**Background**

Survey crews and rescue teams need to look at a site from the air for half an hour at a time. We want a battery quadcopter with one built-in, stabilised camera. The operator flies its own machines, carries them in its vehicles and pays for every repair. It is a middle-priced product, at 300 a year. The maker has the usual shop of a small-aircraft firm: machining, sheet and wire work, plastics moulding, additive manufacturing, welding, coating and board assembly. Its suppliers cover castings, extrusions, motors, cells and electronics.

**Goals**

- Hover for 30 minutes on one battery.
- Lift twice its own weight for ten seconds, for gusts and hard climbs, and hold position in a wind of 12 m/s.
- Aim the camera from 20° above the horizon to straight down, and 100° to each side.
- Change the battery by hand in two minutes.
- Replace a damaged motor or a damaged part of the landing gear with hand tools and no soldering.
- Return or land by itself if the control link or the battery fails.

**Constraints**

- Take-off mass: 3.5 kg at most.
- The vehicles' padded case is 700 x 700 mm and 380 mm deep inside. The aircraft must be packed without tools and with its propellers on.
- The camera stays at least 80 mm above flat ground when landed.
- It survives a landing at 3 g.
- Light rain, and air from -10 to 40 °C.
- The ground station controls it at 433 MHz and in a second, higher band. Video uses a separate radio with two antennas.

## Design

## What half an hour and the case demand

I work with 2.8 kg at take-off and about 475 W in hover, of which 25 W feeds the electronics. Both are estimates. Half an hour then takes 475 x 0.5 = 238 Wh.

A 3 g landing gives 3 x 2.8 x 9.81 = 82 N. On uneven ground two legs take it, 41 N each. The case takes the span unfolded if it stays under 700 mm, but it is only 380 mm deep.

## Single rotors, fixed arms, camera ahead of the nose

Rotor power grows with mass to the power 1.5 and falls with propeller diameter.

| Choice | Taken | Alternative | Why it loses |
|---|---|---|---|
| Rotors on each arm | one | coaxial pair | four more motors and propellers add 4 x (110 + 15) = 500 g and no disc area: about 300 Wh for half an hour, and with the parachute 3.9 kg, which is over the limit |
| Propeller | 254 mm | 203 mm | about 294 Wh, and 389 Wh at 3.4 kg with the parachute |
| Battery | 18 cells, 324 Wh | 12 cells, 216 Wh | even 420 g lighter it needs 189 Wh, and about 260 Wh at 2.98 kg with the parachute |
| Arms | fixed | folding | 633 mm already fits the case; hinges would add four joints to the load path |
| Legs | folding | fixed | 409 mm high; cut to the 80 mm camera clearance, still 392 mm |
| Camera | ahead of the nose | under the belly's middle | the nose, 110 mm ahead and 65 mm above the lens, would block the view from 31° up, only 11° above the axis of a camera that looks 20° up |

The motors stand on a 379 mm square, so the span is 379 + 254 = 633 mm.

## Rotors against their motors

Hover needs about 6,300 rpm, or 660 rad/s. At 80% motor efficiency that is 450 / 4 x 0.8 / 660 = 0.136 N m a rotor. At 10,000 rpm, lift and torque are (10,000 / 6,300)² = 2.5 times as high: 0.34 N m, against a rating of 0.35. A single rotor may reach 12,000 rpm in a manoeuvre, at 0.49 N m of a 0.6 peak. The propeller sits straight on a 900 rpm/V outrunner, whose shaft runs in two 5 x 11 x 5 mm bearings.

## Arms that neither bend nor twist

Each arm is a 16 x 14 mm tube of 7075-T6. A foot's 41 N acts 255 mm outside the root clamp: 10.5 N m on a section modulus of 166 mm³, or 63 MPa. Carbon tube would save about 57 g in all, but aluminium takes drilled peg holes and clamping without splitting.

Two moulded saddles clamp the front and rear arm of one side over 27 mm. Pegs in the tube walls keep the motors upright and leave the bore clear for three 14 AWG leads. Spring washers follow the nylon as it settles.

## Legs that stay locked until pulled

Friction at a pivot would let a sliding landing fold the leg. So a rim on the leg's ferrule sits 2 mm deep in a counterbore of its socket. A spring of 1.9 N/mm holds it with 5 N, against a leg that weighs about 0.1 N. Pulled 3 mm, against 11 N, the leg swings 107° in under its arm, where the same spring holds it.

The 5 mm carbon rod takes 41 x sin 16° = 11.3 N sideways, 117 mm from the ferrule: 108 MPa.

## Pointing the camera

Three direct-drive motors turn pan, roll and tilt, which cross at the centre of a 70 mm ball. Pan has the hardest work. I allow 80 g at 60 mm behind its axis: with the aircraft leaning 20° that takes 0.08 x 9.81 x 0.06 x sin 20° = 0.016 N m. Reaching 90°/s in 0.1 s takes about 0.008 more. The motor is rated at 0.04 N m.

Four silicone dampers carry the gimbal, and a loose bolt through each front one catches it if a damper pulls out. Fine harnesses pass through the hollow motor shafts. The wire ways are slit, so finished harnesses are laid in.

## Power and signals

The pack is six groups of three 21700 cells: 21.6 V and 15 Ah. Its 6 mm² leads run through a 90 A plug to the speed controller. That line has no switch or fuse that could open in flight; the protection board cuts only the charging lead. A short could set the pack alight, so its plus lead needs a fuse that nothing less will open. This is missed: to be worked out are a fuse that carries 90 A for ten seconds in a hot pack and breaks the cells' full short-circuit current at 25 V, and room for it beside the plus tab. Separate converters feed gimbal, video radio and logic, with plugs that fit no other rail.

The satellite receiver and compass sit in the tail, 198 mm behind the speed controller. The control antennas stand on a mast behind the pack and higher than it, and two video antennas hang under the tail.

## Pieces and processes at 300 a year

| Pieces | Material | Process | What it asks of the shape |
|---|---|---|---|
| Root saddles, motor blocks, leg blocks: 1,200 of each | PA6-GF30 | injection moulded | 2 mm walls, 1.3 mm ribs, 1° draft |
| Hulls, root caps, pod, tail box, antenna holder, battery tray, cell holders, mast foot and head, nose fork, gimbal | PA12 | powder printed | 0.4 mm on seat diameters, wire ways open for cleaning |
| Bottom plate, root plates | aluminium 6061-T6 | laser cut; bottom plate then countersunk | flat, 2 mm |
| Radio hatch | aluminium 6061-T6 | milled | worked from two sides |
| Deck | phenolic laminate | routed | flat, rounded window corners |
| Arms, mast | aluminium 7075-T6 | sawn tube; arms then drilled | straight, constant section |
| Ferrules, idler pin, camera cooler | aluminium 6061-T6 | turned, then milled or drilled | round about one axis |
| Links; insulating sheets and tail cover | copper; PC | laser cut | flat |
| Tail guard; grip pad | acetal; foam | laser cut | flat |
| Feet | EPDM | moulded | parted at the widest line |
| Leg springs; whisker antennas | stainless 304; 301 | wound; bent | constant wire |
| Bow-tie blades, regulator board | FR4 | circuit board | flat |

Motors, propellers, cells, leg rods, camera, the other boards, safety button, plugs and fasteners are bought.

## Building and mending it

Each arm is completed with motor, seal and leg, then clamped to the bottom plate. Electronics follow from above. The front hull carries the power and data sockets, so the deck lifts off once satellite receiver, mast and gimbal are unplugged. The safety button is bonded into the rear hull. Deck, tray, mast, gimbal, pack and propellers close the build.

A motor leaves with its block: four screws and three plugs. A leg leaves by its pivot screw.

## Check against the brief

- **30 minutes:** to be tested. 238 of 324 Wh on paper, without the parachute. With 300 g of parachute on an aircraft of 3.1 kg, half an hour takes about 314 Wh. Cells of 4.5 Ah would give 292 Wh, 22 Wh too little, so the pack has 5 Ah cells of the same size that give 30 A each: 18 x 3.6 x 5 = 324 Wh, which leaves only 10 Wh. Cold, ageing and the landing take more than that, so at 3.4 kg this is missed until mass comes off or larger propellers are worked out.
- **3.5 kg:** to be weighed with the parachute. Without it the estimate is 2.8 kg, but the scales may show up to 3.1 kg, and half an hour would then take about 275 Wh. The parachute may weigh 300 g at most, which makes 3.4 kg.
- **Twice its weight:** to be tested; 2.5 times by calculation, or 2.5 x 2.8 / 3.4 = 2.06 times at 3.4 kg with the parachute, held for ten seconds at 90 A. Double lift then takes about 1,700 W, which 90 A give only above 19 V. The voltage of a nearly empty pack under that load has to be worked out; if it is lower, the aircraft must be lighter.
- **Wind of 12 m/s:** to be tested. About 4 N of drag asks for a lean of 8°.
- **Camera angles:** within the stops up to a lean of 15°: 35° up, 105° down, 120° to each side. With stops at 25° up and 90° down, a lean of 8° in the full wind could leave only 17° up or 82° down, depending on the heading. As the drag is a guess, the tilt stops allow for a lean of 15°, or about 7 N: 20 + 15 = 35° up and 90 + 15 = 105° down. Panned to about 93° it looks straight at a front leg and its motor, 190 mm away, and there a propeller turns in the picture from about 15° above the horizon. Looking 20° up, it meets the propeller's disc, 127 mm in radius and 86 mm above the lens, from about 60° of pan, and looking higher, from 51°. So a free view to 100° is missed unless the flight controller turns the aircraft before leg, motor or propeller enters the picture; from which pan angle is to be worked out with the lens's field of view.
- **Case:** met: 633 x 633 x 335 mm with the legs folded, but without the parachute, which must fit under the 380 mm too. The padding must spare the antennas and the ball.
- **Camera clearance:** met: 96 mm at full roll.
- **3 g landing:** to be tested. At 3.4 kg two legs take 50 N each: 77 MPa in the tubes, which yield at about 500, and 131 MPa in the rods, which break above 1,000. The nylon leg blocks need drops.
- **Battery change:** to be tested for time. Two straps and two plugs, no tools.
- **Motor and landing gear:** met, if spare motors are kept with their plugs on. A bent arm tube is worse: the deck comes off and its leads are unsoldered.
- **Return or land:** to be tested for a lost link and a low pack. Missed if the only pack fails outright: no rotor turns then, and only the parachute could slow the aircraft's fall.
- **Rain and temperature:** to be tested. The motors have only bearing shields and varnish. The temperature of the gimbal's converter has to be measured at peak current in hot air.
- **Radio bands:** to be tested. The aluminium mast passes 6 mm from the lower bow-tie blade and may detune it; if so, the mast head must hold the blades farther back.
- **Middle price:** not costed.

Two more risks cannot stay: the aircraft cannot fly on three rotors, and the power plug is its only hard isolator. A fall could kill, so it needs a self-triggering parachute with its own cell; each 100 g takes about 12 Wh more for half an hour, and above 3.47 kg in all, 324 Wh fall short. This is missed: to be worked out are the parachute's place, a trigger that stops the rotors first, and lines that clear propellers and mast.

The plug sits beside the front propellers, so a safety button blocks the motors while hands are near, yet never in flight. It sits in the rear hull's right side, about 70 mm from the nearest propeller's disc. Whenever the pack is plugged in, the motors are blocked. A press of one second frees them, and the flight controller then refuses a start for ten seconds. After landing, the flight controller blocks them again by itself as soon as it is disarmed, by radio or at the end of an automatic landing, so no hand has to pass a propeller that could start. It does the same if no start follows within a minute of the press. While the rotors turn, the flight controller ignores the button. As the button works through the flight controller, the plug remains the only hard isolator. That stays open: a device that blocks the speed controller without the flight controller, yet never in flight, must be added before release.

To the buyer: the model that follows has neither the parachute, nor the pack's fuse, nor the device that blocks the speed controller without the flight controller. All three hold up its release.

design.py (build123d, millimetres) builds the pieces and their assembly, and ends with product, the parts list, where each made piece names the folder of its shop programs. Part 1 of 4:

FILE: design.py
"""Observation quadcopter: four three-blade rotors on tube arms, a pack on the deck, a ball camera on a three-axis gimbal.

x points to the aircraft's right, y to its nose and z up; the feet stand on z = 0.
"""
import math

from build123d import *


# ---------------------------------------------------------------- fuselage
BELLY_Z = 148  # underside of the bottom plate
PLATE_T = 2
HULL_H = 40  # between the plates
FLOOR_Z = BELLY_Z + PLATE_T
DECK_Z = FLOOR_Z + HULL_H
DECK_TOP = DECK_Z + PLATE_T
HULL_X, HULL_FRONT, HULL_REAR, HULL_END = 37, 110, -120, 43
HULL_CORNER = 9  # cut corners of the front
WALL = 1.2  # printed covers
MOULD_WALL, RIB, FLOOR_R, DRAFT = 2, 1.3, 0.5, 1  # moulded clamps
EAR_X, EAR_TIP, EAR_ROOT = 53, 5, 47  # the plates' ears at the arm roots
TONGUE_X, TONGUE_Y = 24, -140  # the bottom plate's rear end
TAIL_X, TAIL_Y = 18, -217  # the deck's rear end
STANDOFF_D = 5
TRAY_POSTS = [(31.5, -77), (31.5, 51)]  # standoffs under the battery tray
TAIL_POST, NOSE_POST = (31.5, -114.5), (28, 102)
M2_CLEAR, M25_CLEAR, M3_CLEAR = 2.4, 2.9, 3.4
COUNTERSINKS = {M2_CLEAR: 4.5}  # for ISO 10642 heads
PILOT = 1.7  # for 2.2 mm thread-forming screws
INSERTS = {2: 3, 3: 5}  # length of the heat-set insert of each thread
LEAD_IN = 0.4
DRILL_POINT = 0.3  # of the diameter, at 118 degrees
PRINT_FIT, PRINT_GAP = 0.4, 0.5  # on the diameter of a printed seat, and between a printed piece and its neighbour
WASHER = (7, 3.2, 0.5)  # ISO 7089 M3, where a loaded screw bears on nylon
SPRING_WASHER, CLINCH_HOLE, CLINCH_D = (7, 3.2, 0.6), 4.2, 6.3  # DIN 6796 M3, pressed flat; self-clinching nut M3

# ---------------------------------------------------------------- arms
ARM_Z = 165
ARM_APEX, ARM_ANGLE, ARM_REACH = 19, 48, 255  # the two arms of a side meet on the x axis
ARM_D, ARM_BORE, ARM_START, ARM_LENGTH = 16, 14, 18, 251.5
ARM_END_PLAY = 0.5  # the pegs alone place a tube; its sawn ends stand clear of the clamps' shoulders
ARM_HOLE_D, PEG_D, PEG_TIP = 3.2, 3.1, 7.1  # a peg in each clamp half clocks the tube by a hole in its wall and leaves the bore clear
ARM_BUSH, ARM_SEAL_L, ARM_SEAL_END = (10.4, 3), 12, 9  # the bush in the inner end; the seal in the outer, and its face from the motor's axis
PHASE_PCD, BULLET_D, BULLET_PIN, BULLET_L = 6.2, 4.5, 3.5, 7  # three 3.5 mm bullet connectors in the seal
SPLIT = 0.6  # gap that the screws of a clamp draw on
ROOT_START, ROOT_END, ROOT_OUT, ROOT_IN, ROOT_BACK, ROOT_KNEE = 16, 45, 11.5, 15.5, 9, -11  # along the arm, beside it and under it
ROOT_PEG, ROOT_INNER_SCREW, ROOT_OUTER_SCREW = 25, (36, -11.5), (25, 11.5)  # a screw on each side of a tube
ROOT_H, ROOT_BOSS_D = ARM_Z - FLOOR_Z, 7.5
CAP_BACK = 29
EAR_BOLT_X = 48
BLOCK_L, BLOCK_W, BLOCK_R, BLOCK_TOP, BLOCK_BOTTOM = 33, 26, 4, 21, -10.5
WINGS, WING_R, WING_TOP, WING_BOTTOM = (30, 42), 3.8, 16, -7
CLIP, CLIP_END, CLIP_BOTTOM = (7.6, 14), -16.3, -23  # two prongs take the folded leg
BLOCK_SEAT_T, BLOCK_SCREW_SEAT, BLOCK_END_WALL = 3.5, -4.5, 3
BLOCK_EAR_INSET, BLOCK_BOSSES, BLOCK_PILOT, BLOCK_CLEAR, BLOCK_WELL = 4.4, (6.8, 7.8), 2.2, 3.2, 5.7  # 2.9 mm thread-forming screws grip 7 mm of the motor block's bosses and lock themselves
LEG_SPLAY, LEG_D, LEG_START, LEG_LENGTH = 16, 5, 36, 127  # from the arm's axis, along the leg
SOCKET_W, SOCKET_SIDES, SOCKET_START, SOCKET_END, LEG_PIN = 14.5, (-6.2, 7.8), 6, 40, 19
CHANNEL_W, CHANNEL_TOP = 8.4, -11
FERRULE_D, FERRULE_RIM_D, FERRULE_RIM, FERRULE_NOSE_D, FERRULE_END = 8, 10.6, (38, 43), 7, 48
LOCK_D, LOCK_DEPTH, LEG_PULL = 11, 2.3, 3  # a spring draws the rim into a counterbore of the socket, or of the prongs, until the leg is pulled
FOLD_SEAT_D, FOLD_RETURN = 8.2, 2  # folded, the leg slides back so far, and the ferrule's round end sits in a drilled cone
SPRING_WIRE, SPRING_D, SPRING_COILS, SPRING_FREE = 0.6, 4.2, 13, 15.5  # 1.9 N/mm: 5 N locked, 11 N pulled
SPRING_BORE, ANCHOR, ANCHOR_PIN = 4.6, 34, (1.5, 0.9, 8)  # its room in the ferrule, and the ISO 8752 pin that it pulls on
FOOT_D, FOOT_NECK, FOOT_H, FOOT_FLOOR = 13, 7, 14, 2  # neck and floor stand over the ball's centre

# ---------------------------------------------------------------- rotors: 3115 outrunner, 10 x 5 x 3 propeller
MOTOR_D, MOTOR_PCD, MOTOR_BASE_T = 38, 19, 4.5  # 4 x M3 on a 19 mm circle
STATOR_D, STATOR_Z, STATOR_H, SLOTS, POLES = 31, 8, 15, 12, 14
AIR_GAP, MAGNET_T, TOOTH_W, STATOR_YOKE = 0.3, 1.4, 3.2, 2
BELL_BOTTOM, BELL_JOINT, BELL_SHOULDER, BELL_TOP = 6.5, 23, 25, 29
SHAFT_D, SHAFT_TOP = 5, 45  # M5 propeller seat
MOTOR_BEARINGS = (1.5, 18)  # two 685
PROP_D, PROP_HUB_D, PROP_HUB_H, BLADES = 254, 16, 7, 3
BLADE = [(6, 9, 22, 3.4), (17, 13, 28, 2.8), (30, 19, 29, 2.4), (46, 23, 23, 2.1), (66, 23, 17, 1.8), (90, 20, 13, 1.5),
         (110, 16, 10, 1.2), (122, 12, 9, 1.0), (PROP_D / 2, 7, 9, 0.8)]  # radius, chord, angle, thickness
# name, side, end, hand (1 turns anticlockwise from above), angle of the first blade
ROTORS = [("front right", 1, 1, 1, 35), ("rear left", -1, -1, 1, 72), ("front left", -1, 1, -1, -21), ("rear right", 1, -1, -1, -21)]

# ---------------------------------------------------------------- battery: 6S3P of 21700 cells
CELL_D, CELL_L, CELL_PITCH, COLUMNS, ROWS = 21.4, 70.2, 22.6, 6, 3
PACK_Y, PACK_W, PACK_R, SLEEVE_T = -14, 85, 12.2, 0.5
HOLDER_T, HOLDER_RIM, HOLDER_PAD, HOLDER_PAD_H = 4, 3.2, 10, 1
LINK_T, LINK_W, END_SHEET_T = 0.2, 12, 0.3
TAB_W, TAB_REACH, CELL_RING, CELL_SHOULDER = 8, 13.5, (20.6, 11, 0.3), 0.7  # solder tabs of the end links; fish-paper rings on the plus ends
MAIN_LEAD_D = 5.2  # 6 mm2 silicone wire
TRAY_X, TRAY_REAR, TRAY_FRONT, TRAY_H, TRAY_SEAT, PAD_T = 36, -82, 56, 7, 4, 2
STRAP_W, STRAP_T, STRAP_YS, STRAP_GROOVE = 20, 1.2, (-61, 33), 2
PACK_HALF_H = CELL_PITCH + PACK_R + SLEEVE_T
PACK_Z = DECK_TOP + TRAY_H + PAD_T + PACK_HALF_H
XT90_AT, XT90_SIZE, XT90_SCREWS, XT90_PINS = (24, 75), (11, 22), 29, 11  # XT90 panel plug
DATA_AT, DATA_SIZE = (0, 101), (13, 6)  # JST SM, 4 ways
DATA_LEDGE_T = 1.7  # the socket's wings latch on a panel of 2 at most
SHELF_T, SHELF_RIB = 3, 1.6

# ---------------------------------------------------------------- electronics between the plates
STACK = 20  # M3 on a 20 mm square
PCB_T, SHORT_SPACER, LONG_SPACER, TOP_SPACER = 1.6, 4, 8, 2.5
GROMMET_D, GROMMET_NECK, GROMMET_SQUEEZE = 6, 4, 0.3  # the flight controller touches nothing but silicone
SINK, SINK_H, GAP_PAD_T = (13, 34), 3, 1.25  # the speed controller's heat sink, and the pad that it squeezes by a fifth
CAPACITOR_D, CAPACITOR_L = 12.5, 20
ESC_SIZE, FC_SIZE = (38, 44), 30
ESC_Z = FLOOR_Z + SHORT_SPACER
FC_Z = ESC_Z + PCB_T + LONG_SPACER
REG_Y, REG_SIZE, REG_CORNER, REG_HOLES, REG_HOLE_D = 72, (56, 50), 2, (22, 20), 3.2
REG_Z = FLOOR_Z + SHORT_SPACER
# x, y and pitch of the plugs: XT30 for the pack, JST XH and VH for the two 12 V rails, JST PH for 5 V; none fits another voltage
REG_PLUGS = {"J1": (-10, -21, 5), "J2": (-23, -1.5, 2.5), "J3": (-23, -10.5, 2), "J4": (10, 19.5, 3.96), "J5": (-13, 21, 2), "J6": (-5, 21, 2)}
HATCH_Y, HATCH_SIZE, HATCH_R, HATCH_GAP = -77, (52, 38), 4, 0.4
HATCH_FLANGE, HATCH_FLANGE_T, HATCH_SCREWS = (54, 51), 3, (20, 22.5)
RADIO_SIZE, RADIO_HOLES, RADIO_BASE, RADIO_H = 34, 25.5, 5, 11  # M2 on a 25.5 mm square
RECEIVER_Y, RECEIVER_SIZE = -111, (26, 13, 5)
BUTTON_AT, BUTTON_D, BUTTON_L = (-57, 178), 8, 15  # y and z of the safety button in the rear hull's right side
POD_WAY, POD_WAY_D, POD_WINDOW = (-18, 41), 9, (36, 56)

# ---------------------------------------------------------------- belly pod, tail box, antennas
POD_X, POD_REAR, POD_STEP, POD_FRONT, POD_NECK_X = 37, 27, 66, 98, 28
POD_BOTTOM, POD_CHIN, POD_SHOULDER, POD_LID_T = 116, 124, 139, 1.6
POD_SCREWS = [(28.5, 30.5), (24.5, 94.5)]
KEY_WAY_D, VENT_W, VENT_PITCH, VENTS = 3.2, 2, 5, 7  # a hex key reaches the front root screws; air passes the encoder
ENCODER_Y, ENCODER_SIZE, ENCODER_HOLES, ENCODER_LIFT = 48, (50, 30), (22, 12), 5
FLOW_Y, FLOW_SIZE, FLOW_HOLES, FLOW_EYES = 81, (30, 16, 9), 12.5, 5
TAIL_BOX_Y, TAIL_BOX, TAIL_LUG_X, TAIL_LUG_T = -198, (28, 32, 13), 17, 3
GNSS_SIZE, GNSS_PATCH, GNSS_SOCKET = 22, 18, (9.6, 4)  # JST GH, 6 ways
TAIL_COVER, TAIL_COVER_T, DRAIN_D = 26, 0.5, 3
ROD_ROOT, ROD_ANGLE, ROD_D, ROD_END = (14, -148, 161), 33, 9.5, 101
ROD_SLEEVE_D, ROD_SLEEVE_L, SMA_D, SMA_WALL = 13, 23, 6.35, 2  # SMA: 1/4-36 in a 6.5 mm hole
HOLDER_SCREWS = [(-17, -127), (0, -127), (17, -127)]
GUARD_FRONT, HEAD_ROOM = -105, 6.4  # the tail guard's front edge; holes that clear an M3 head
MAST_Y, MAST_D, MAST_BORE, MAST_LENGTH, MAST_Z = -102, 10, 9, 158, 195
MAST_FOOT_H, MAST_FOOT_SCREW, MAST_LUG_T = 34, 13, 4.5
MAST_JACK_X, MAST_JACK_D, MAST_JACK_L, MAST_JACK_SEAT, MAST_PLUG_L = 2.2, 3.5, 8, 4, 7  # two MMCX connectors under the foot
HEAD_Z, HEAD_X, HEAD_FRONT, HEAD_REAR, HEAD_H, COLLAR_D, COLLAR_L = 359, 7.5, 6.5, -49, 24, 12.5, 24
BOW_Y, BOW_TIP, BOW_ROOT, BOW_T, BOW_SCREW = -37, (27, 50), (2.5, 1), 1, 7.5  # half width and height of a blade's two ends
BOW_R, BOW_FEED = 1.5, 3  # its corners, and the height of its solder pad
HEAD_SCREWS = [(BOW_Y, BOW_SCREW), (BOW_Y, -BOW_SCREW), (-11, 7.5)]
WHISKER_D, WHISKER_ROOT, WHISKER_SWEEP, WHISKER_RISE = 1.6, (2, -17, -9), 34, -2
WHISKER_RUNS, WHISKER_BEND, WHISKER_R = (40, 50), 5, 800  # a quarter wave at 433 MHz

# ---------------------------------------------------------------- nose and gimbal
BALL_Y, BALL_Z, BALL_D, BALL_FLAT = 199, 132, 70, 31.2
FORK_X, FORK_GAP, FORK_TIP, FORK_BAR, FORK_BOTTOM, FORK_TOP = 44, 27, 214, 122, 185, 195
FORK_WEB, FORK_WAY = 146, (128, 140)  # the web between the prongs, and its slot for the gimbal's leads
FORK_SCREW, FORK_TONGUE, FORK_TONGUE_T = (14, 98), (9, 93), 5
DAMPERS, DAMPER_D, DAMPER_NECK, DAMPER_WEB, DAMPER_BUTTON = [(35.5, 172), (35.5, 202)], 11, 6, 2, 1.5
HOUSE_X, HOUSE_REAR, HOUSE_FRONT, HOUSE_CORNER, HOUSE_Z, HOUSE_H = 44, 158, 218, 11, 197, 15
HOUSE_SCREWS, HOUSE_POST, HOUSE_SEAT = [(28, 164), (20, 213)], 7, 10  # from above, into posts on the floor
CONTROLLER_Y, CONTROLLER_SIZE, CONTROLLER_HOLES, CONTROLLER_LIFT = 174, (46, 28), (20, 11), 4
GM_D, GM_H, GM_BORE, GM_STATOR_PCD, GM_ROTOR_PCD, GM_TAP = 26, 15, 6.5, 20, 14, 3.5  # 2205 gimbal motor, 4 x M2 in each face
GM_WEB = 2.5  # the wall that a gimbal motor is screwed to
GM_BACK_WAY, GM_FACE_WAY = 15, 8  # holes in that wall, behind the stator and before the rotor, which pass the plugs
WIRE_SLIT, LEAD_SLOT = 1.2, 5  # the wire ways are open along their inner sides, and each cheek toward the front
GM_PILOT, GM_SHROUD = GM_D + PRINT_FIT, GM_D + 1.4  # what locates a motor, and what its rotor turns in
PAN_FACE, ROLL_FACE, TILT_FACE = 45, -53, 32.5  # each rotor's face, from the ball's centre
ROLL_BACK = ROLL_FACE - GM_H
TILT_BACK = TILT_FACE - GM_H
CHEEK_D, CHEEK_IN, CHEEK_OUT, CHEEK_WELL, YOKE_H, YOKE_BAR = 32, 32, 39, 4, 15, 9
CAP_D, CAP_T, CAP_SCREW = 29, 1.6, 11
PAN_ARM_W, PAN_ARM_T = 18, 7.5
CUP_REAR = ROLL_BACK - GM_WEB - 7.5
PAN_RANGE, ROLL_RANGE, TILT_RANGE = 120, 35, (-105, 35)  # the tilt allows for a lean of 15 degrees
STOP_RADII, STOP_HALF, STOP_H, OVERRUN = (13.7, 14.9), 20, 4, 3  # lugs stop each axis 3 degrees past its range
STOP_PIN, STOP_PIN_R, STOP_PIN_ANGLE = (2, 1.2, 6), 11.2, -35  # ISO 8752 spring pin as fitted; its lugs leave the way to the tilt motor's screws free
LENS_RING, WINDOW_D, WINDOW_T, WINDOW_Y = 34, 28, 1.5, 26
SHELL_SCREW, SHELL_SEAT, CRADLE_SCREW = (13, 24), -4, 12
COOLER_D, COOLER_BACK, COOLER_FLOOR, COOLER_POST_D = 38, -28, 1.5, 14  # the camera's heat sink, flush in the back of the ball
COOLER_SLOT, COOLER_PITCH, COOLER_SLOTS, COOLER_SEAT, COOLER_GAP = 2, 3.6, 5, 4.6, 2
CAMERA_PAD_T = 2.5  # squeezed by a fifth, which is more than cradle and shell stray
CAMERA, CAMERA_BACK, CAMERA_HOLES = 26, -17.5, 20
IDLER_BEARING, IDLER_D, IDLER_BORE, IDLER_FLANGE, IDLER_SHOULDER, IDLER_L = (8, 12, 3.5), 7.99, 6, 3.5, (9, 1), 8.5  # MR128, which a driver passes on its way to the tilt motor's screws

LOW = (Align.CENTER, Align.CENTER, Align.MIN)
ALONG_X = Plane.YZ  # points are (y, z)
ALONG_Y = Plane(origin=(0, 0, 0), x_dir=(-1, 0, 0), z_dir=(0, 1, 0))  # points are (-x, z)
CENTRE = [(0, 0)]
UP, DOWN, FORE, AFT, RIGHT, LEFT = (0, 0, 1), (0, 0, -1), (0, 1, 0), (0, -1, 0), (1, 0, 0), (-1, 0, 0)


# ================================================================ patterns and features
def sin(degrees):
    return math.sin(math.radians(degrees))


def cos(degrees):
    return math.cos(math.radians(degrees))


def both(*points):
    """Each point on the right and on the left."""
    return [(side * x, y) for x, y in points for side in (1, -1)]


def four(x, y, about=0):
    return both((x, about - y), (x, about + y))


def circle_of(pcd, count=4, start=45):
    return [(pcd / 2 * cos(start + 360 * k / count), pcd / 2 * sin(start + 360 * k / count)) for k in range(count)]


def symmetric(half):
    """A whole outline from its right half."""
    return half + [(-x, y) for x, y in reversed(half)]


def rectangle(x, y):
    return [(x[0], y[0]), (x[1], y[0]), (x[1], y[1]), (x[0], y[1])]


def centred(size, about=0):
    return about - size / 2, about + size / 2


def prism(outline, z0, z1, radius=0, plane=Plane.XY, mode=Mode.ADD):
    with BuildSketch(plane.offset(z0)) as section:
        Polygon(*outline, align=None)
        if radius:
            fillet(section.vertices(), radius)
    extrude(section.sketch, z1 - z0, dir=plane.z_dir, mode=mode)


def block(x, y, z, radius=0, plane=Plane.XY, mode=Mode.ADD):
    prism(rectangle(x, y), *z, radius, plane, mode)


def pocket(x, y, z, radius=0, plane=Plane.XY):
    block(x, y, z, radius, plane, Mode.SUBTRACT)


def drafted(outline, z0, z1, radius, plane=Plane.XY, mode=Mode.ADD, end_radius=0):
    """A moulded prism, which narrows from z0 toward z1."""
    with BuildPart() as shape:
        prism(outline, *sorted((z0, z1)), radius, plane)
        draft(shape.faces().filter_by(lambda face: abs(face.normal_at().dot(plane.z_dir)) < 0.5), plane.offset(z0), math.copysign(DRAFT, z1 - z0))
        if end_radius:
            fillet(shape.faces().sort_by(Axis(plane.origin, plane.z_dir * (z1 - z0)))[-1].edges(), end_radius)
    add(shape.part, mode=mode)


def boss(points, d, z0, z1, plane=Plane.XY, mode=Mode.ADD):
    with Locations(*[plane.location * Pos(x, y, min(z0, z1)) for x, y in points]):
        Cylinder(d / 2, abs(z1 - z0), align=LOW, mode=mode)


def hole(points, d, z0, z1, plane=Plane.XY):
    boss(points, d, z0, z1, plane, Mode.SUBTRACT)


def taper(points, d0, d1, z0, z1, plane=Plane.XY, mode=Mode.ADD):
    (z0, d0), (z1, d1) = sorted([(z0, d0), (z1, d1)])
    with Locations(*[plane.location * Pos(x, y, z0) for x, y in points]):
        Cone(d0 / 2, d1 / 2, z1 - z0, align=LOW, mode=mode)


def moulded_boss(points, d, tip, root, mode=Mode.ADD):
    taper(points, d, d + 2 * abs(root - tip) * sin(DRAFT), tip, root, mode=mode)


def cored_hole(points, d, tip, root):
    """Formed by a core pin, which is d at its tip."""
    taper(points, d, d + 1.2 * abs(root - tip) * sin(DRAFT), tip, root, mode=Mode.SUBTRACT)


def countersunk(points, d, thick):
    """Through a plate, for heads that lie flush with z = 0."""
    hole(points, d, 0, thick)
    taper(points, COUNTERSINKS[d], d, 0, (COUNTERSINKS[d] - d) / 2, mode=Mode.SUBTRACT)


def seat(points, d, mouth, floor, plane=Plane.XY):
    """A bore with a lead-in at its mouth."""
    hole(points, d, mouth, floor, plane)
    taper(points, d + 2 * LEAD_IN, d, mouth, mouth + math.copysign(LEAD_IN, floor - mouth), plane, Mode.SUBTRACT)


def peg(points, root, mode=Mode.ADD):
    """Stands in a tube's seat, on the side of root."""
    moulded_boss(points, PEG_D, math.copysign(PEG_TIP, root), root, mode)


def insert_seat(points, thread, mouth, way, plane=Plane.XY):
    """Takes a heat-set insert, with 1 mm of room behind it; way is 1 or -1 along the plane's normal."""
    hole(points, thread + 1, mouth, mouth + way * (INSERTS[thread] + 1), plane)


def turned(profile, mode=Mode.ADD):
    """A profile of (radius, z), revolved about z."""
    with BuildSketch(Plane.XZ) as section:
        Polygon(*profile, align=None)
    revolve(section.sketch, Axis.Z, mode=mode)


def sector(radii, middle, half, z, plane=Plane.XY, mode=Mode.ADD):
    """Part of a ring, half degrees to each side of the angle middle."""
    with BuildSketch(plane.location * Rot(0, 0, middle - half) * Plane.XZ.location) as section:
        Polygon(*rectangle(radii, z), align=None)
    revolve(section.sketch, Axis(plane.origin, plane.z_dir), 2 * half, mode=mode)


def blend(lower, z0, upper, z1, radius=0):
    sections = []
    for outline, z in ((lower, z0), (upper, z1)):
        with BuildSketch(Plane.XY.offset(z)) as section:
            Polygon(*outline, align=None)
            if radius:
                fillet(section.vertices(), radius)
        sections.append(section.sketch)
    loft(sections, ruled=True)


def tunnel(corners, width, z, plane=Plane.XY):
    """A wire way along a line of corners."""
    with BuildSketch(plane.offset(z[0])) as way:
        with BuildLine():
            FilletPolyline(*corners, radius=2 * width)
            offset(amount=width / 2)
        make_face()
    extrude(way.sketch, z[1] - z[0], dir=plane.z_dir, mode=Mode.SUBTRACT)


def alongside(corners, distance):
    """The same line of corners, so far to its right."""
    points = [Vector(corner) for corner in corners]
    normals = [(b - a).normalized().cross(Vector(UP)) for a, b in zip(points, points[1:])]
    mitres = [(a + b) / (1 + a.dot(b)) for a, b in zip(normals[:1] + normals, normals + normals[-1:])]
    return [tuple(point + mitre * distance)[:2] for point, mitre in zip(points, mitres)]


def beside_arm(along, out, end=1):
    """A point of the right side, along an arm from its apex and outboard of it."""
    return ARM_APEX + along * cos(ARM_ANGLE) + out * sin(ARM_ANGLE), end * (along * sin(ARM_ANGLE) - out * cos(ARM_ANGLE))


def arm_plane(end):
    return Plane(origin=(ARM_APEX, 0, 0), z_dir=(cos(ARM_ANGLE), end * sin(ARM_ANGLE), 0))


ROOT_SCREWS = [beside_arm(*screw, end) for screw in (ROOT_INNER_SCREW, ROOT_OUTER_SCREW) for end in (1, -1)]
ROOT_PEGS = [beside_arm(ROOT_PEG, 0, end) for end in (1, -1)]
EAR_BOLT = (EAR_BOLT_X, 0)
STANDOFFS = both(*TRAY_POSTS, TAIL_POST, NOSE_POST)
STACK_HOLES = four(STACK / 2, STACK / 2)
BLOCK_EARS = four(*[size / 2 - BLOCK_EAR_INSET for size in WINGS])
ARM_HOLES = (ROOT_PEG - ARM_START, ARM_REACH - ARM_START)
PHASES = circle_of(PHASE_PCD, 3, -90)
MAST_SCREWS, MAST_JACKS = both((MAST_FOOT_SCREW, MAST_Y)), both((MAST_JACK_X, MAST_Y))
XT90_PAD, DATA_FLANGE = (XT90_SIZE[0] + 3, XT90_SCREWS + 5), [size + 3 for size in DATA_SIZE]
XT90_HOLES = [(XT90_AT[0], y) for y in centred(XT90_SCREWS, XT90_AT[1])]
LEG_PLANE = Plane(origin=(0, 0, 0), x_dir=(cos(LEG_SPLAY), 0, sin(LEG_SPLAY)), z_dir=(sin(LEG_SPLAY), 0, -cos(LEG_SPLAY)))
LEG_PIN_AT = (LEG_PIN * sin(LEG_SPLAY), -LEG_PIN * cos(LEG_SPLAY))
LEG_PIN_SEAT = SOCKET_W / 2 - (LEG_PIN - 1 - SOCKET_START) * sin(DRAFT)


# ================================================================ fuselage
PLATE_R = 3
EAR = [(HULL_X, -EAR_ROOT), (EAR_X, -EAR_TIP), (EAR_X, EAR_TIP), (HULL_X, EAR_ROOT)]
NOSE = [(HULL_X, HULL_FRONT - HULL_CORNER), (HULL_X - HULL_CORNER, HULL_FRONT)]
TONGUE = [(TONGUE_X, TONGUE_Y), (HULL_X, TONGUE_Y + 13)]
BOTTOM_OUTLINE = symmetric([*TONGUE, *EAR, *NOSE])
DECK_OUTLINE = symmetric([(TAIL_X, TAIL_Y), (HULL_X + 2, HULL_REAR + 1), *EAR, *NOSE])
BOTTOM_HOLES = {M3_CLEAR: both(EAR_BOLT, *ROOT_SCREWS) + STACK_HOLES + STANDOFFS + four(*REG_HOLES, REG_Y) + HOLDER_SCREWS, POD_WAY_D: [POD_WAY]}
BOTTOM_COUNTERSUNK = {M2_CLEAR: four(*HATCH_SCREWS, HATCH_Y)}
DECK_HOLES = {M3_CLEAR: STANDOFFS + both(EAR_BOLT, FORK_SCREW) + MAST_SCREWS, M2_CLEAR: both((TAIL_LUG_X, TAIL_BOX_Y)), MAST_BORE: [(0, MAST_Y)]}
DECK_WINDOW_R = 1.6
DECK_WINDOWS = [((0, TAIL_BOX_Y), (GNSS_PATCH + 2, GNSS_PATCH + 2)), (XT90_AT, [s + 2 * PRINT_FIT for s in XT90_PAD]), (DATA_AT, [s + 2 * PRINT_FIT for s in DATA_FLANGE]),
                *[((0, y), (52, 32)) for y in (-66, -26, 26)]]  # a bar of 20 ties the two ears together


def make_bottom_plate():
    """Aluminium: it carries the arms and spreads the heat of radio and speed controller."""
    with BuildPart() as plate:
        prism(BOTTOM_OUTLINE, 0, PLATE_T, PLATE_R)
        pocket(centred(HATCH_SIZE[0]), centred(HATCH_SIZE[1], HATCH_Y), (0, PLATE_T), HATCH_R)
        pocket(centred(POD_WINDOW[0]), centred(POD_WINDOW[1], REG_Y + 5), (0, PLATE_T), HATCH_R)
        for d, points in BOTTOM_HOLES.items():
            hole(points, d, 0, PLATE_T)
        for d, points in BOTTOM_COUNTERSUNK.items():
            countersunk(points, d, PLATE_T)
    return plate.part


def make_deck():
    with BuildPart() as deck:
        prism(DECK_OUTLINE, 0, PLATE_T, PLATE_R)
        for (x, y), (w, l) in DECK_WINDOWS:
            pocket(centred(w, x), centred(l, y), (0, PLATE_T), DECK_WINDOW_R)
        for d, points in DECK_HOLES.items():
            hole(points, d, 0, PLATE_T)
    return deck.part


RADIO_SCREWS, RADIO_TAP, RADIO_FLOOR = four(RADIO_HOLES / 2, RADIO_HOLES / 2), 3.6, 0.7
HATCH_TOP = PLATE_T + HATCH_FLANGE_T


def make_radio_hatch():
    """Heat spreader of the video radio, flush in the bottom plate's window."""
    with BuildPart() as hatch:
        block(*[centred(s - 2 * HATCH_GAP) for s in HATCH_SIZE], (0, PLATE_T), HATCH_R - HATCH_GAP)
        block(*map(centred, HATCH_FLANGE), (PLATE_T, HATCH_TOP), HATCH_R)
        hole(four(*HATCH_SCREWS), 2, PLATE_T, HATCH_TOP)
        hole(RADIO_SCREWS, 2, HATCH_TOP - RADIO_TAP, HATCH_TOP)
        hole(RADIO_SCREWS, 1.6, RADIO_FLOOR, HATCH_TOP)
    return hatch.part


def standoff_rings(points):
    """Two rings at each standoff locate a hull."""
    for z in (10, HULL_H - 13):
        boss(points, STANDOFF_D + 4, z, z + 3)
    hole(points, STANDOFF_D + PRINT_FIT, 0, HULL_H)


NOSE_WAY, NOSE_WAY_Z = (3, 15), 181  # x from and to
TAIL_WAY_Z, COAX_WAY_Z = 186, 177


def make_front_hull():
    outside = symmetric([(HULL_X, HULL_END), *NOSE])
    inset = WALL * math.tan(math.radians(22.5))
    inside = symmetric([(HULL_X - WALL, HULL_END), (HULL_X - WALL, NOSE[0][1] - inset), (NOSE[1][0] - inset, HULL_FRONT - WALL)])
    with BuildPart() as hull:
        prism(outside, 0, HULL_H)
        fillet(hull.edges().filter_by(Axis.Z).filter_by_position(Axis.Y, NOSE[0][1], HULL_FRONT), PLATE_R)
        prism(inside, 0, HULL_H, mode=Mode.SUBTRACT)
        standoff_rings(both(TRAY_POSTS[1], NOSE_POST))
        pocket([-x for x in NOSE_WAY], centred(6, NOSE_WAY_Z - FLOOR_Z), (HULL_FRONT - 3, HULL_FRONT), 2.5, ALONG_Y)
        # The power socket's shelf stands on two ribs and rises through the deck
        (x, y), under = XT90_AT, HULL_H - SHELF_T
        inner, ends = x - XT90_PAD[0] / 2, centred(XT90_PAD[1] + 2 * SHELF_RIB, y)
        block((inner, HULL_X), ends, (under, HULL_H))
        block(centred(XT90_PAD[0], x), centred(XT90_PAD[1], y), (HULL_H, HULL_H + PLATE_T), 2)
        for rib in (ends[0], ends[1] - SHELF_RIB):
            prism([(-HULL_X, 0), (6 - HULL_X, 0), (6 - HULL_X, HULL_H / 2), (-inner, under), (-HULL_X, under)], rib, rib + SHELF_RIB, plane=ALONG_Y)
        pocket(*[centred(size + PRINT_FIT, at) for size, at in zip(XT90_SIZE, XT90_AT)], (under, HULL_H + PLATE_T), 2)
        hole(XT90_HOLES, M2_CLEAR, under, HULL_H + PLATE_T)
        # The data socket snaps into a ledge of the front wall
        block(centred(DATA_FLANGE[0] + 3), (DATA_AT[1] - DATA_FLANGE[1] / 2 - 1, HULL_FRONT), (HULL_H - DATA_LEDGE_T, HULL_H))
        pocket(*[centred(size + 0.2, at) for size, at in zip(DATA_SIZE, DATA_AT)], (HULL_H - DATA_LEDGE_T, HULL_H), DECK_WINDOW_R)
    return hull.part


def make_rear_hull():
    with BuildPart() as hull:
        block((-HULL_X, HULL_X), (HULL_REAR, -HULL_END), (0, HULL_H))
        fillet(hull.edges().filter_by(Axis.Z).group_by(Axis.Y)[0], 4)
        pocket((WALL - HULL_X, HULL_X - WALL), (HULL_REAR + WALL, 0), (0, HULL_H), 4 - WALL)
        for side, z in [(side, z) for side in (1, -1) for z in (0, HULL_H - WALL)]:  # flanges stiffen the free ends
            block(sorted((side * (HULL_X - 4.5), side * HULL_X)), (TRAY_POSTS[0][1] - 25, -HULL_END), (z, z + WALL))
        standoff_rings(both(TRAY_POSTS[0], TAIL_POST))
        hole(both((4, COAX_WAY_Z - FLOOR_Z)), 4, HULL_REAR, HULL_REAR + WALL, ALONG_Y)
        hole([(BUTTON_AT[0], BUTTON_AT[1] - FLOOR_Z)], BUTTON_D + 0.1, HULL_X - WALL, HULL_X, ALONG_X)
        pocket((-2.5, 2.5), (TAIL_WAY_Z - FLOOR_Z - 2.5, HULL_H), (HULL_REAR, HULL_REAR + WALL), plane=ALONG_Y)
        # A bridge under the deck holds the mast's inserts and its two antenna sockets
        block(centred(2 * MAST_FOOT_SCREW), centred(8, MAST_Y), (HULL_H - MAST_JACK_SEAT, HULL_H))
        boss(MAST_SCREWS, 8, HULL_H - 7, HULL_H)
        for x, y in MAST_SCREWS:
            block(centred(4, x), (HULL_REAR, y), (HULL_H - 7, HULL_H))
        insert_seat(MAST_SCREWS, 3, HULL_H, -1)
        hole(MAST_JACKS, MAST_JACK_D + 0.1, HULL_H - MAST_JACK_SEAT, HULL_H)
    return hull.part


def fore_and_aft(half):
    """A whole outline from its front half."""
    return half + [(x, -y) for x, y in reversed(half)]


def trim_to_ear(inset):
    """Outboard of the plates' ears a saddle slopes away to its knee."""
    knee = Vector(*beside_arm(ROOT_END, ROOT_OUT), ROOT_KNEE)
    root, tip = Vector(HULL_X, EAR_ROOT, -ROOT_H), Vector(EAR_X, EAR_TIP, -ROOT_H)
    for normal in ((tip - root).cross(knee - root), Vector(AFT).cross(knee - tip)):
        for end in {1, -1} if abs(normal.Y) > 1e-6 else {1}:
            split(bisect_by=Plane(origin=(tip.X, end * tip.Y, tip.Z), z_dir=(normal.X, end * normal.Y, normal.Z)).offset(inset))


def root_saddle_outside():
    """The origin is on the aircraft's centre line, level with the arms."""
    back = beside_arm(ROOT_START, -ROOT_BACK)
    side = ROOT_START + (ROOT_IN - ROOT_BACK) * sin(ARM_ANGLE) / cos(ARM_ANGLE)
    plan = [beside_arm(ROOT_END, ROOT_OUT), beside_arm(ROOT_END, -ROOT_IN), beside_arm(side, -ROOT_IN), back, beside_arm(ROOT_START, ROOT_BACK)]
    with BuildPart() as outside:
        drafted(fore_and_aft(plan), -SPLIT / 2, -ROOT_H, 3)
        trim_to_ear(0)
    return outside.part


def make_root_saddle():
    """Two alike clamp the front and the rear arm of one side on their walls and ribs."""
    r, inner, outer_x = ARM_D / 2, MOULD_WALL - ROOT_IN, beside_arm(ROOT_END, ROOT_OUT)[0] - MOULD_WALL
    ribs = [ARM_START + 0.5, *centred(RIB, ROOT_PEG), *centred(RIB, ROOT_INNER_SCREW[0]), ROOT_END - MOULD_WALL]
    bays = [rectangle(ribs[k:k + 2], (inner, r)) for k in (0, 2, 4)]
    bays[0][0] = (ribs[0], -r)
    crotch = beside_arm(ROOT_START + 2, r + RIB)
    wedge = [(crotch[0], RIB / 2), (outer_x, RIB / 2), (outer_x, crotch[1] + (outer_x - crotch[0]) * sin(ARM_ANGLE) / cos(ARM_ANGLE)), crotch]
    with BuildPart() as coring:
        for end in (1, -1):
            for outline in [[beside_arm(*point) for point in bay] for bay in bays] + [wedge]:
                drafted([(x, end * y) for x, y in outline], 0, MOULD_WALL - ROOT_H, 1, end_radius=FLOOR_R)
        trim_to_ear(MOULD_WALL)
        moulded_boss(ROOT_SCREWS + [EAR_BOLT], ROOT_BOSS_D, 0, -ROOT_H, Mode.SUBTRACT)
    with BuildPart() as saddle:
        add(root_saddle_outside())
        add(coring.part, mode=Mode.SUBTRACT)
        for end in (1, -1):
            seat(CENTRE, ARM_D, ROOT_END, ARM_START - ARM_END_PLAY, arm_plane(end))
            hole(CENTRE, ARM_BORE - 1, ROOT_START - 1, ARM_START, arm_plane(end))  # the motor leads come out here
        peg(ROOT_PEGS, 1 - ROOT_H)
        cored_hole(ROOT_SCREWS + [EAR_BOLT], M3_CLEAR - 0.1, -ROOT_H, 0)
    return saddle.part


CAP_Y = HULL_END - PRINT_GAP
CAP_X = HULL_X + (EAR_X - HULL_X) * (EAR_ROOT - CAP_Y) / (EAR_ROOT - EAR_TIP)
CAP_OUTLINE = fore_and_aft([(EAR_X, EAR_TIP), (CAP_X, CAP_Y), (CAP_BACK, CAP_Y)])


def make_root_plate(nut_hole=CLINCH_HOLE):
    """Aluminium: it holds the four nuts of a side and spreads their load over the upper saddle."""
    with BuildPart() as plate:
        prism(CAP_OUTLINE, 0, PLATE_T, 2)
        hole(ROOT_SCREWS, nut_hole, 0, PLATE_T)
        hole([EAR_BOLT], M3_CLEAR, 0, PLATE_T)
    return plate.part


def make_root_cap():
    """Closes the fuselage's side between root plate and deck, and carries none of the clamp's load."""
    high = DECK_Z - ARM_Z - ROOT_H - PLATE_T
    with BuildPart() as cap:
        prism(CAP_OUTLINE, 0, high, 2)
        prism(fore_and_aft([(EAR_X - WALL, EAR_TIP), (CAP_X - 1, CAP_Y - WALL), (CAP_BACK - 1, CAP_Y - WALL)]), WALL, high, 0.5, mode=Mode.SUBTRACT)
        boss([EAR_BOLT], 8, 0, high)
        hole([EAR_BOLT], M3_CLEAR, 0, high)
        hole(ROOT_SCREWS, CLINCH_D + 2 * PRINT_FIT, 0, WALL)
    return cap.part


VENT_XS = [VENT_PITCH * (k - (VENTS - 1) / 2) for k in range(VENTS)]


def make_pod():
    """Under the nose of the bottom plate: video encoder and the downward flow and range sensor. Its origin is on the plate."""
    bottom, chin, shoulder = (z - BELLY_Z for z in (POD_BOTTOM + POD_LID_T, POD_CHIN + POD_LID_T, POD_SHOULDER))
    with BuildPart() as pod:
        block((-POD_X, POD_X), (POD_REAR, POD_STEP), (bottom, shoulder), 3)
        block((-POD_NECK_X, POD_NECK_X), (POD_REAR, POD_FRONT), (chin, 0), 3)
        prism(symmetric([(HULL_X, POD_REAR), *NOSE]), -WALL, 0, PLATE_R)
        hole(both(TRAY_POSTS[1], NOSE_POST), HEAD_ROOM, -WALL, 0)
        hole(both(ROOT_SCREWS[0]), SPRING_WASHER[0] + 2 * PRINT_FIT, -WALL, 0)
        pocket((WALL - POD_X, POD_X - WALL), (POD_REAR + WALL, POD_STEP - WALL), (bottom, shoulder - WALL), 1.5)
        pocket((WALL - POD_NECK_X, POD_NECK_X - WALL), (POD_REAR + WALL, POD_FRONT - WALL), (chin, 0), 1.5)
        boss(both(POD_SCREWS[0]), 6, bottom, shoulder - WALL)
        boss(both(POD_SCREWS[1]), 6, chin, chin + 9)
        for side in (1, -1):
            block(sorted((side * (POD_X - 7), side * POD_X)), centred(HEAD_ROOM + 2, ROOT_SCREWS[0][1]), (bottom, shoulder))
        hole(both(ROOT_SCREWS[0]), KEY_WAY_D, bottom, shoulder)
        hole(both(ROOT_SCREWS[0]), HEAD_ROOM, shoulder - 2, shoulder)  # room for the head when the screw is backed out of its nut
        for x in VENT_XS:
            pocket(centred(VENT_W, x), (-14, -4), (POD_REAR, POD_REAR + WALL), 0.8, ALONG_Y)
        boss(four(*REG_HOLES, REG_Y), 10.8, -8, 0)
        insert_seat(four(*REG_HOLES, REG_Y), 3, 0, -1)
        hole(four(*REG_HOLES, REG_Y), M3_CLEAR, -8, 0)
        insert_seat(both(POD_SCREWS[0]), 2, bottom, 1)
        insert_seat(both(POD_SCREWS[1]), 2, chin, 1)
        hole(both(POD_SCREWS[0]), M2_CLEAR, bottom, bottom + 7)
        hole(both(POD_SCREWS[1]), M2_CLEAR, chin, chin + 7)
    return pod.part


def make_pod_lid():
    """Stepped like the pod. Its origin is under its deep end."""
    chin = POD_CHIN - POD_BOTTOM
    with BuildPart() as lid:
        block((-POD_X, POD_X), (POD_REAR, POD_STEP), (0, POD_LID_T), 3)
        block((-POD_NECK_X, POD_NECK_X), (POD_STEP - 1, POD_STEP + PRINT_GAP + WALL), (0, POD_LID_T))
        block((-POD_NECK_X, POD_NECK_X), (POD_STEP + PRINT_GAP, POD_STEP + PRINT_GAP + WALL), (0, chin + POD_LID_T))
        block((-POD_NECK_X, POD_NECK_X), (POD_STEP + PRINT_GAP, POD_FRONT), (chin, chin + POD_LID_T), 3)
        boss(four(*ENCODER_HOLES, ENCODER_Y), 5, POD_LID_T, POD_LID_T + ENCODER_LIFT)
        boss(both((FLOW_HOLES, FLOW_Y)), 5, chin + POD_LID_T, chin + POD_LID_T + ENCODER_LIFT)
        hole(four(*ENCODER_HOLES, ENCODER_Y), PILOT, POD_LID_T - 0.5, POD_LID_T + ENCODER_LIFT)
        hole(both((FLOW_HOLES, FLOW_Y)), PILOT, chin + POD_LID_T - 0.5, chin + POD_LID_T + ENCODER_LIFT)
        hole(both((FLOW_EYES, FLOW_Y)), 7.4, chin, chin + POD_LID_T)
        hole(both(*POD_SCREWS), M2_CLEAR, 0, chin + POD_LID_T)
        hole(both(ROOT_SCREWS[0]), KEY_WAY_D, 0, POD_LID_T)
        for x in VENT_XS:
            pocket(centred(VENT_W, x), centred(16, ENCODER_Y), (0, POD_LID_T), 0.8)
    return lid.part


GNSS_SEAT = -9


def make_tail_box():
    """Holds satellite receiver and compass far from the power leads. Its origin is on the deck's underside."""
    w, l, h = TAIL_BOX
    with BuildPart() as box:
        block(centred(w), centred(l), (-h, 0), 1.5)
        block(centred(2 * TAIL_LUG_X + 7), centred(7), (-TAIL_LUG_T, 0), 3)
        pocket(centred(w - 2 * WALL), centred(l - 2 * WALL), (GNSS_SEAT, 0))
        pocket(centred(GNSS_SIZE - 4), centred(l - 2 * WALL), (WALL - h, 0))
        pocket(centred(GNSS_SOCKET[0] + 2 * PRINT_FIT), (0, l), (TAIL_WAY_Z - DECK_Z - 2.5, 0))
        hole([(0, y) for y in centred(l - 2 * WALL - DRAIN_D - 1)], DRAIN_D, -h, GNSS_SEAT)
        hole(both((TAIL_LUG_X, 0)), M2_CLEAR, -h, 0)
    return box.part


def make_tail_cover():
    """Bonded over the deck's window: it keeps rain off the satellite receiver and lets its signals through."""
    with BuildPart() as cover:
        block(centred(TAIL_COVER), centred(TAIL_COVER), (0, TAIL_COVER_T), 3)
    return cover.part


def make_tail_guard():
    """Under the bottom plate's rear end; z = 0 is its outer face."""
    with BuildPart() as guard:
        prism(symmetric([*TONGUE, (HULL_X, GUARD_FRONT)]), 0, WALL, PLATE_R)
        hole(HOLDER_SCREWS, M3_CLEAR, 0, WALL)
        hole(both(TAIL_POST), HEAD_ROOM, 0, WALL)
    return guard.part


def rod_plane(side, origin=(0, 0, 0)):
    return Plane(origin=Vector(side * ROD_ROOT[0], *ROD_ROOT[1:]) - Vector(origin), x_dir=FORE, z_dir=(side * sin(ROD_ANGLE), 0, -cos(ROD_ANGLE)))


def make_antenna_holder():
    """Two sleeves in an inverted V on the bottom plate's tongue. Its origin is on top of the plate."""
    front = HULL_REAR - PRINT_GAP
    with BuildPart() as holder:
        block((-22, 22), (HOLDER_SCREWS[0][1] - 5, front), (0, 9), 2)
        block((-13, 13), (ROD_ROOT[1] - 10, HOLDER_SCREWS[0][1]), (0, 8), 3)
        pocket((-8, 8), (ROD_ROOT[1] - 7, HOLDER_SCREWS[0][1] - 7), (WALL, 8), 2)
        for side in (1, -1):
            plane = rod_plane(side, (0, 0, FLOOR_Z))
            boss(CENTRE, ROD_SLEEVE_D, 0, ROD_SLEEVE_L, plane)
            seat(CENTRE, ROD_D + 0.5, ROD_SLEEVE_L, SMA_WALL, plane)
            hole(CENTRE, 6.5, 0, SMA_WALL, plane)
        insert_seat(HOLDER_SCREWS, 3, 0, 1)
    return holder.part


# ================================================================ arms and legs
def make_arm():
    with BuildPart() as arm:
        boss(CENTRE, ARM_D, 0, ARM_LENGTH, ALONG_X)
        hole(CENTRE, ARM_BORE, 0, ARM_LENGTH, ALONG_X)
        hole([(x, 0) for x in ARM_HOLES], ARM_HOLE_D, -ARM_D, ARM_D)  # for the pegs that stop it twisting
    return arm.part


# Folded, the foot lies on the arm.
LEG_FOLD = 90 + LEG_SPLAY + math.degrees(math.asin((-LEG_PIN_AT[1] - ARM_D / 2 - FOOT_D / 2) / (LEG_START + LEG_LENGTH + FOOT_FLOOR + LEG_PULL - LEG_PIN)))
LOCK_PLANES = [Plane(origin=(LEG_PIN_AT[0], 0, LEG_PIN_AT[1]), z_dir=(sin(angle), 0, -cos(angle))).offset(SOCKET_END - LEG_PIN) for angle in (LEG_SPLAY, LEG_SPLAY - LEG_FOLD)]
FOLD_SEAT_DEPTH = SOCKET_END - LEG_PIN + FOLD_RETURN + FERRULE_D / 2 * math.hypot(1, 2 * DRILL_POINT) - DRILL_POINT * FOLD_SEAT_D
LOCK_BORES = [(plane, LOCK_D, LOCK_DEPTH) for plane in LOCK_PLANES] + [(LOCK_PLANES[1], FOLD_SEAT_D, FOLD_SEAT_DEPTH)]
BLOCK_PLAN, WING_PLAN = rectangle(centred(BLOCK_L), centred(BLOCK_W)), rectangle(*map(centred, WINGS))
WING_ROOM = [size / 2 - MOULD_WALL for size in WINGS]


def quadrant(x, y, sx, sy):
    return [(sx * u, sy * v) for u, v in rectangle(x, y)]


def block_seat():
    """The origin of a block is where arm and motor axis cross; x points outboard."""
    tube_end = ARM_START + ARM_LENGTH + ARM_END_PLAY - ARM_REACH
    seat(CENTRE, ARM_D, -BLOCK_L / 2, tube_end, ALONG_X)
    hole(CENTRE, ARM_BORE - 2, tube_end, BLOCK_L / 2, ALONG_X)  # the motor leads go in here


def motor_block_outside():
    with BuildPart() as outside:
        drafted(BLOCK_PLAN, SPLIT / 2, BLOCK_TOP, BLOCK_R, end_radius=1.2)
        drafted(WING_PLAN, SPLIT / 2, WING_TOP, WING_R, end_radius=2)
        taper(CENTRE, 9, 8.6, BLOCK_TOP, BLOCK_TOP - 1.5, mode=Mode.SUBTRACT)  # clears the shaft's retainer
    return outside.part


def make_motor_block():
    ceiling = BLOCK_TOP - BLOCK_SEAT_T
    with BuildPart() as coring:  # four bays between a cross of ribs
        for sx, sy in four(1, 1):
            drafted(quadrant((RIB / 2, BLOCK_L / 2 - BLOCK_END_WALL), (RIB / 2, BLOCK_W / 2 - MOULD_WALL), sx, sy), 0, ceiling, 1.2, end_radius=FLOOR_R)
            drafted(quadrant((RIB / 2 + 0.2, WING_ROOM[0]), (BLOCK_W / 4, WING_ROOM[1]), sx, sy), 0, WING_TOP - MOULD_WALL, 1.2, end_radius=FLOOR_R)
        moulded_boss(BLOCK_EARS, BLOCK_BOSSES[0], 0, WING_TOP, Mode.SUBTRACT)
    with BuildPart() as upper:
        add(motor_block_outside())
        add(coring.part, mode=Mode.SUBTRACT)
        block_seat()
        hole(circle_of(MOTOR_PCD), M3_CLEAR, ceiling, BLOCK_TOP)
        peg(CENTRE, ceiling + 1)
        hole(BLOCK_EARS, BLOCK_CLEAR, 0, SPLIT / 2 + 1.2)  # lead-in, one pitch deep
        cored_hole(BLOCK_EARS, BLOCK_PILOT, WING_TOP - MOULD_WALL, 0)
    return upper.part


def leg_channel():
    """The leg swings in it, from the socket's outer wall in to the clip; its cheeks leave the ferrule free."""
    def section(z):
        wall = (FERRULE_D / 2 + 0.05 - z * sin(LEG_SPLAY)) / cos(LEG_SPLAY)
        return rectangle((-BLOCK_L, wall), centred(CHANNEL_W + 1.2 * (LEG_PIN_AT[1] - z) * sin(DRAFT))), z

    with BuildPart() as channel:
        blend(*section(-SOCKET_END - 5), *section(CHANNEL_TOP), 3)
    return channel.part


def leg_block_outside():
    with BuildPart() as outside:
        drafted(BLOCK_PLAN, -SPLIT / 2, WING_BOTTOM, BLOCK_R)
        drafted(WING_PLAN, -SPLIT / 2, WING_BOTTOM, WING_R, end_radius=0.6)
        blend(rectangle(centred(BLOCK_L - 1), centred(10)), BLOCK_BOTTOM, rectangle(centred(BLOCK_L - 0.6), centred(20)), WING_BOTTOM)
        drafted(rectangle((CLIP_END, CLIP_END + CLIP[0]), centred(CLIP[1])), WING_BOTTOM, CLIP_BOTTOM, 1)
        drafted(rectangle(SOCKET_SIDES, centred(SOCKET_W)), SOCKET_START, SOCKET_END, 3, LEG_PLANE)
        add(leg_channel(), mode=Mode.SUBTRACT)
        taper(BLOCK_EARS, BLOCK_WELL + 0.2, BLOCK_WELL, WING_BOTTOM, BLOCK_SCREW_SEAT, mode=Mode.SUBTRACT)
    return outside.part

def make_leg_block(drilled=True):
    with BuildPart() as coring:
        for side in (1, -1):
            drafted(quadrant(centred(2 * WING_ROOM[0]), (ARM_D / 2 + 2, WING_ROOM[1]), 1, side), 0, WING_BOTTOM + MOULD_WALL, 1.2, end_radius=FLOOR_R)
        moulded_boss(BLOCK_EARS, BLOCK_BOSSES[1], 0, WING_BOTTOM, Mode.SUBTRACT)
    with BuildPart() as lower:
        add(leg_block_outside())
        add(coring.part, mode=Mode.SUBTRACT)
        block_seat()
        peg(CENTRE, -ARM_D / 2 - 1)
        hole(BLOCK_EARS, BLOCK_CLEAR, WING_BOTTOM, 0)
        if drilled:
            hole([(-LEG_PIN_AT[0], LEG_PIN_AT[1])], M25_CLEAR, *centred(SOCKET_W), ALONG_Y)
            for plane, d, depth in LOCK_BORES:
                hole(CENTRE, d, -depth, 1, plane)
                taper(CENTRE, d, 0.2, -depth, -depth - DRILL_POINT * (d - 0.2), plane, Mode.SUBTRACT)
    return lower.part


FERRULE_PIN, FERRULE_SLOT_W = FERRULE_D / 2, 2.7  # the leg screw's place when the leg is pulled
FERRULE_SLOT = (FERRULE_PIN + 0.1, FERRULE_PIN + LEG_PULL - 0.1)  # centres of the slot's ends, which stop the pull
FERRULE_START = LEG_PIN - LEG_PULL - FERRULE_PIN
FERRULE_SHANK, FERRULE_COLLAR, FERRULE_L, FERRULE_ANCHOR = (along - FERRULE_START for along in (*FERRULE_RIM, FERRULE_END, ANCHOR))
FERRULE_BORE, FERRULE_DEPTH, SPRING_FLOOR, RIM_CHAMFER = LEG_D + 0.1, FERRULE_END - LEG_START, 2.4, 0.3
LEG_SCREW_D = 2.5
SPRING_START, SPRING_END = LEG_PIN - LEG_SCREW_D / 2 - SPRING_WIRE, ANCHOR + ANCHOR_PIN[0] / 2 + SPRING_WIRE  # over its eyes


def make_ferrule():
    """Bonded on the leg; its slot slides and turns on the leg screw, and the spring lies in its bore. z runs down the leg."""
    r, rim, nose = FERRULE_D / 2, FERRULE_RIM_D / 2, FERRULE_NOSE_D / 2
    with BuildPart() as ferrule:
        with BuildSketch(Plane.XZ):
            with BuildLine():
                CenterArc((0, FERRULE_PIN), r, -90, 90)
                Polyline((r, FERRULE_PIN), (r, FERRULE_SHANK), (rim - RIM_CHAMFER, FERRULE_SHANK), (rim, FERRULE_SHANK + RIM_CHAMFER), (rim, FERRULE_COLLAR - RIM_CHAMFER),
                         (rim - RIM_CHAMFER, FERRULE_COLLAR), (r, FERRULE_COLLAR), (nose, FERRULE_L), (0, FERRULE_L), (0, 0))
            make_face()
        revolve(axis=Axis.Z)
        seat(CENTRE, FERRULE_BORE, FERRULE_L, FERRULE_L - FERRULE_DEPTH)
        hole(CENTRE, SPRING_BORE, SPRING_FLOOR, FERRULE_L)
        taper(CENTRE, SPRING_BORE, 0.2, SPRING_FLOOR, SPRING_FLOOR - 0.8, mode=Mode.SUBTRACT)
        hole([(0, FERRULE_ANCHOR)], ANCHOR_PIN[0], -r, r, ALONG_Y)
        with BuildSketch(ALONG_Y):
            SlotCenterPoint((0, sum(FERRULE_SLOT) / 2), (0, FERRULE_SLOT[1]), FERRULE_SLOT_W)
        extrude(amount=FERRULE_D, both=True, mode=Mode.SUBTRACT)
    return ferrule.part


def make_leg_spring():
    """Extension spring at its fitted length: one eye on the leg screw, the other on the ferrule's anchor pin."""
    length, r = SPRING_END - SPRING_START, SPRING_D / 2
    with BuildPart() as spring:
        turned(rectangle((r - SPRING_WIRE, r), (SPRING_D, length - SPRING_D)))
        with BuildSketch(ALONG_Y):
            with Locations((0, r), (0, length - r)):
                Circle(r)
                Circle(r - SPRING_WIRE, mode=Mode.SUBTRACT)
            for x, z in ((r - SPRING_WIRE / 2, r), (SPRING_WIRE / 2 - r, length - SPRING_D - SPRING_WIRE)):
                with Locations((x, z)):
                    Rectangle(SPRING_WIRE - 0.1, r + SPRING_WIRE, align=(Align.CENTER, Align.MIN))
        extrude(amount=SPRING_WIRE / 2, both=True)
    return spring.part


def make_foot():
    """A drop of rubber, with its origin at the centre of its round end."""
    r = FOOT_D / 2
    with BuildPart() as foot:
        with BuildSketch(Plane.XZ):
            with BuildLine():
                flank = CenterArc((0, 0), r, -90, 103)
                Polyline(flank @ 1, (FOOT_NECK / 2, FOOT_H), (0, FOOT_H), (0, -r))
            make_face()
        revolve(axis=Axis.Z)
        hole(CENTRE, LEG_D + 0.1, FOOT_FLOOR, FOOT_H)
    return foot.part


# ================================================================ mast
def make_mast():
    return make_sleeve(MAST_D, MAST_BORE, MAST_LENGTH)


def make_mast_foot():
    with BuildPart() as foot:
        block(centred(2 * MAST_FOOT_SCREW + 9), centred(18), (0, 3), 6)
        boss(both((MAST_FOOT_SCREW, 0)), 8, 0, MAST_LUG_T)
        taper(CENTRE, 17, MAST_D + 3, 3, MAST_FOOT_H)
        seat(CENTRE, MAST_D + PRINT_FIT, MAST_FOOT_H, MAST_Z - DECK_TOP)
        hole(CENTRE, MAST_BORE - PRINT_FIT, 0, MAST_FOOT_H)
        hole(both((MAST_FOOT_SCREW, 0)), M3_CLEAR, 0, MAST_LUG_T)
    return foot.part


def whisker_plane(side):
    """x along the whisker's root, y down toward its droop."""
    heading = Vector(side * cos(WHISKER_SWEEP) * cos(WHISKER_RISE), sin(WHISKER_SWEEP) * cos(WHISKER_RISE), sin(WHISKER_RISE))
    return Plane(origin=(side * WHISKER_ROOT[0], *WHISKER_ROOT[1:]), x_dir=heading, z_dir=heading.cross(Vector(DOWN)))
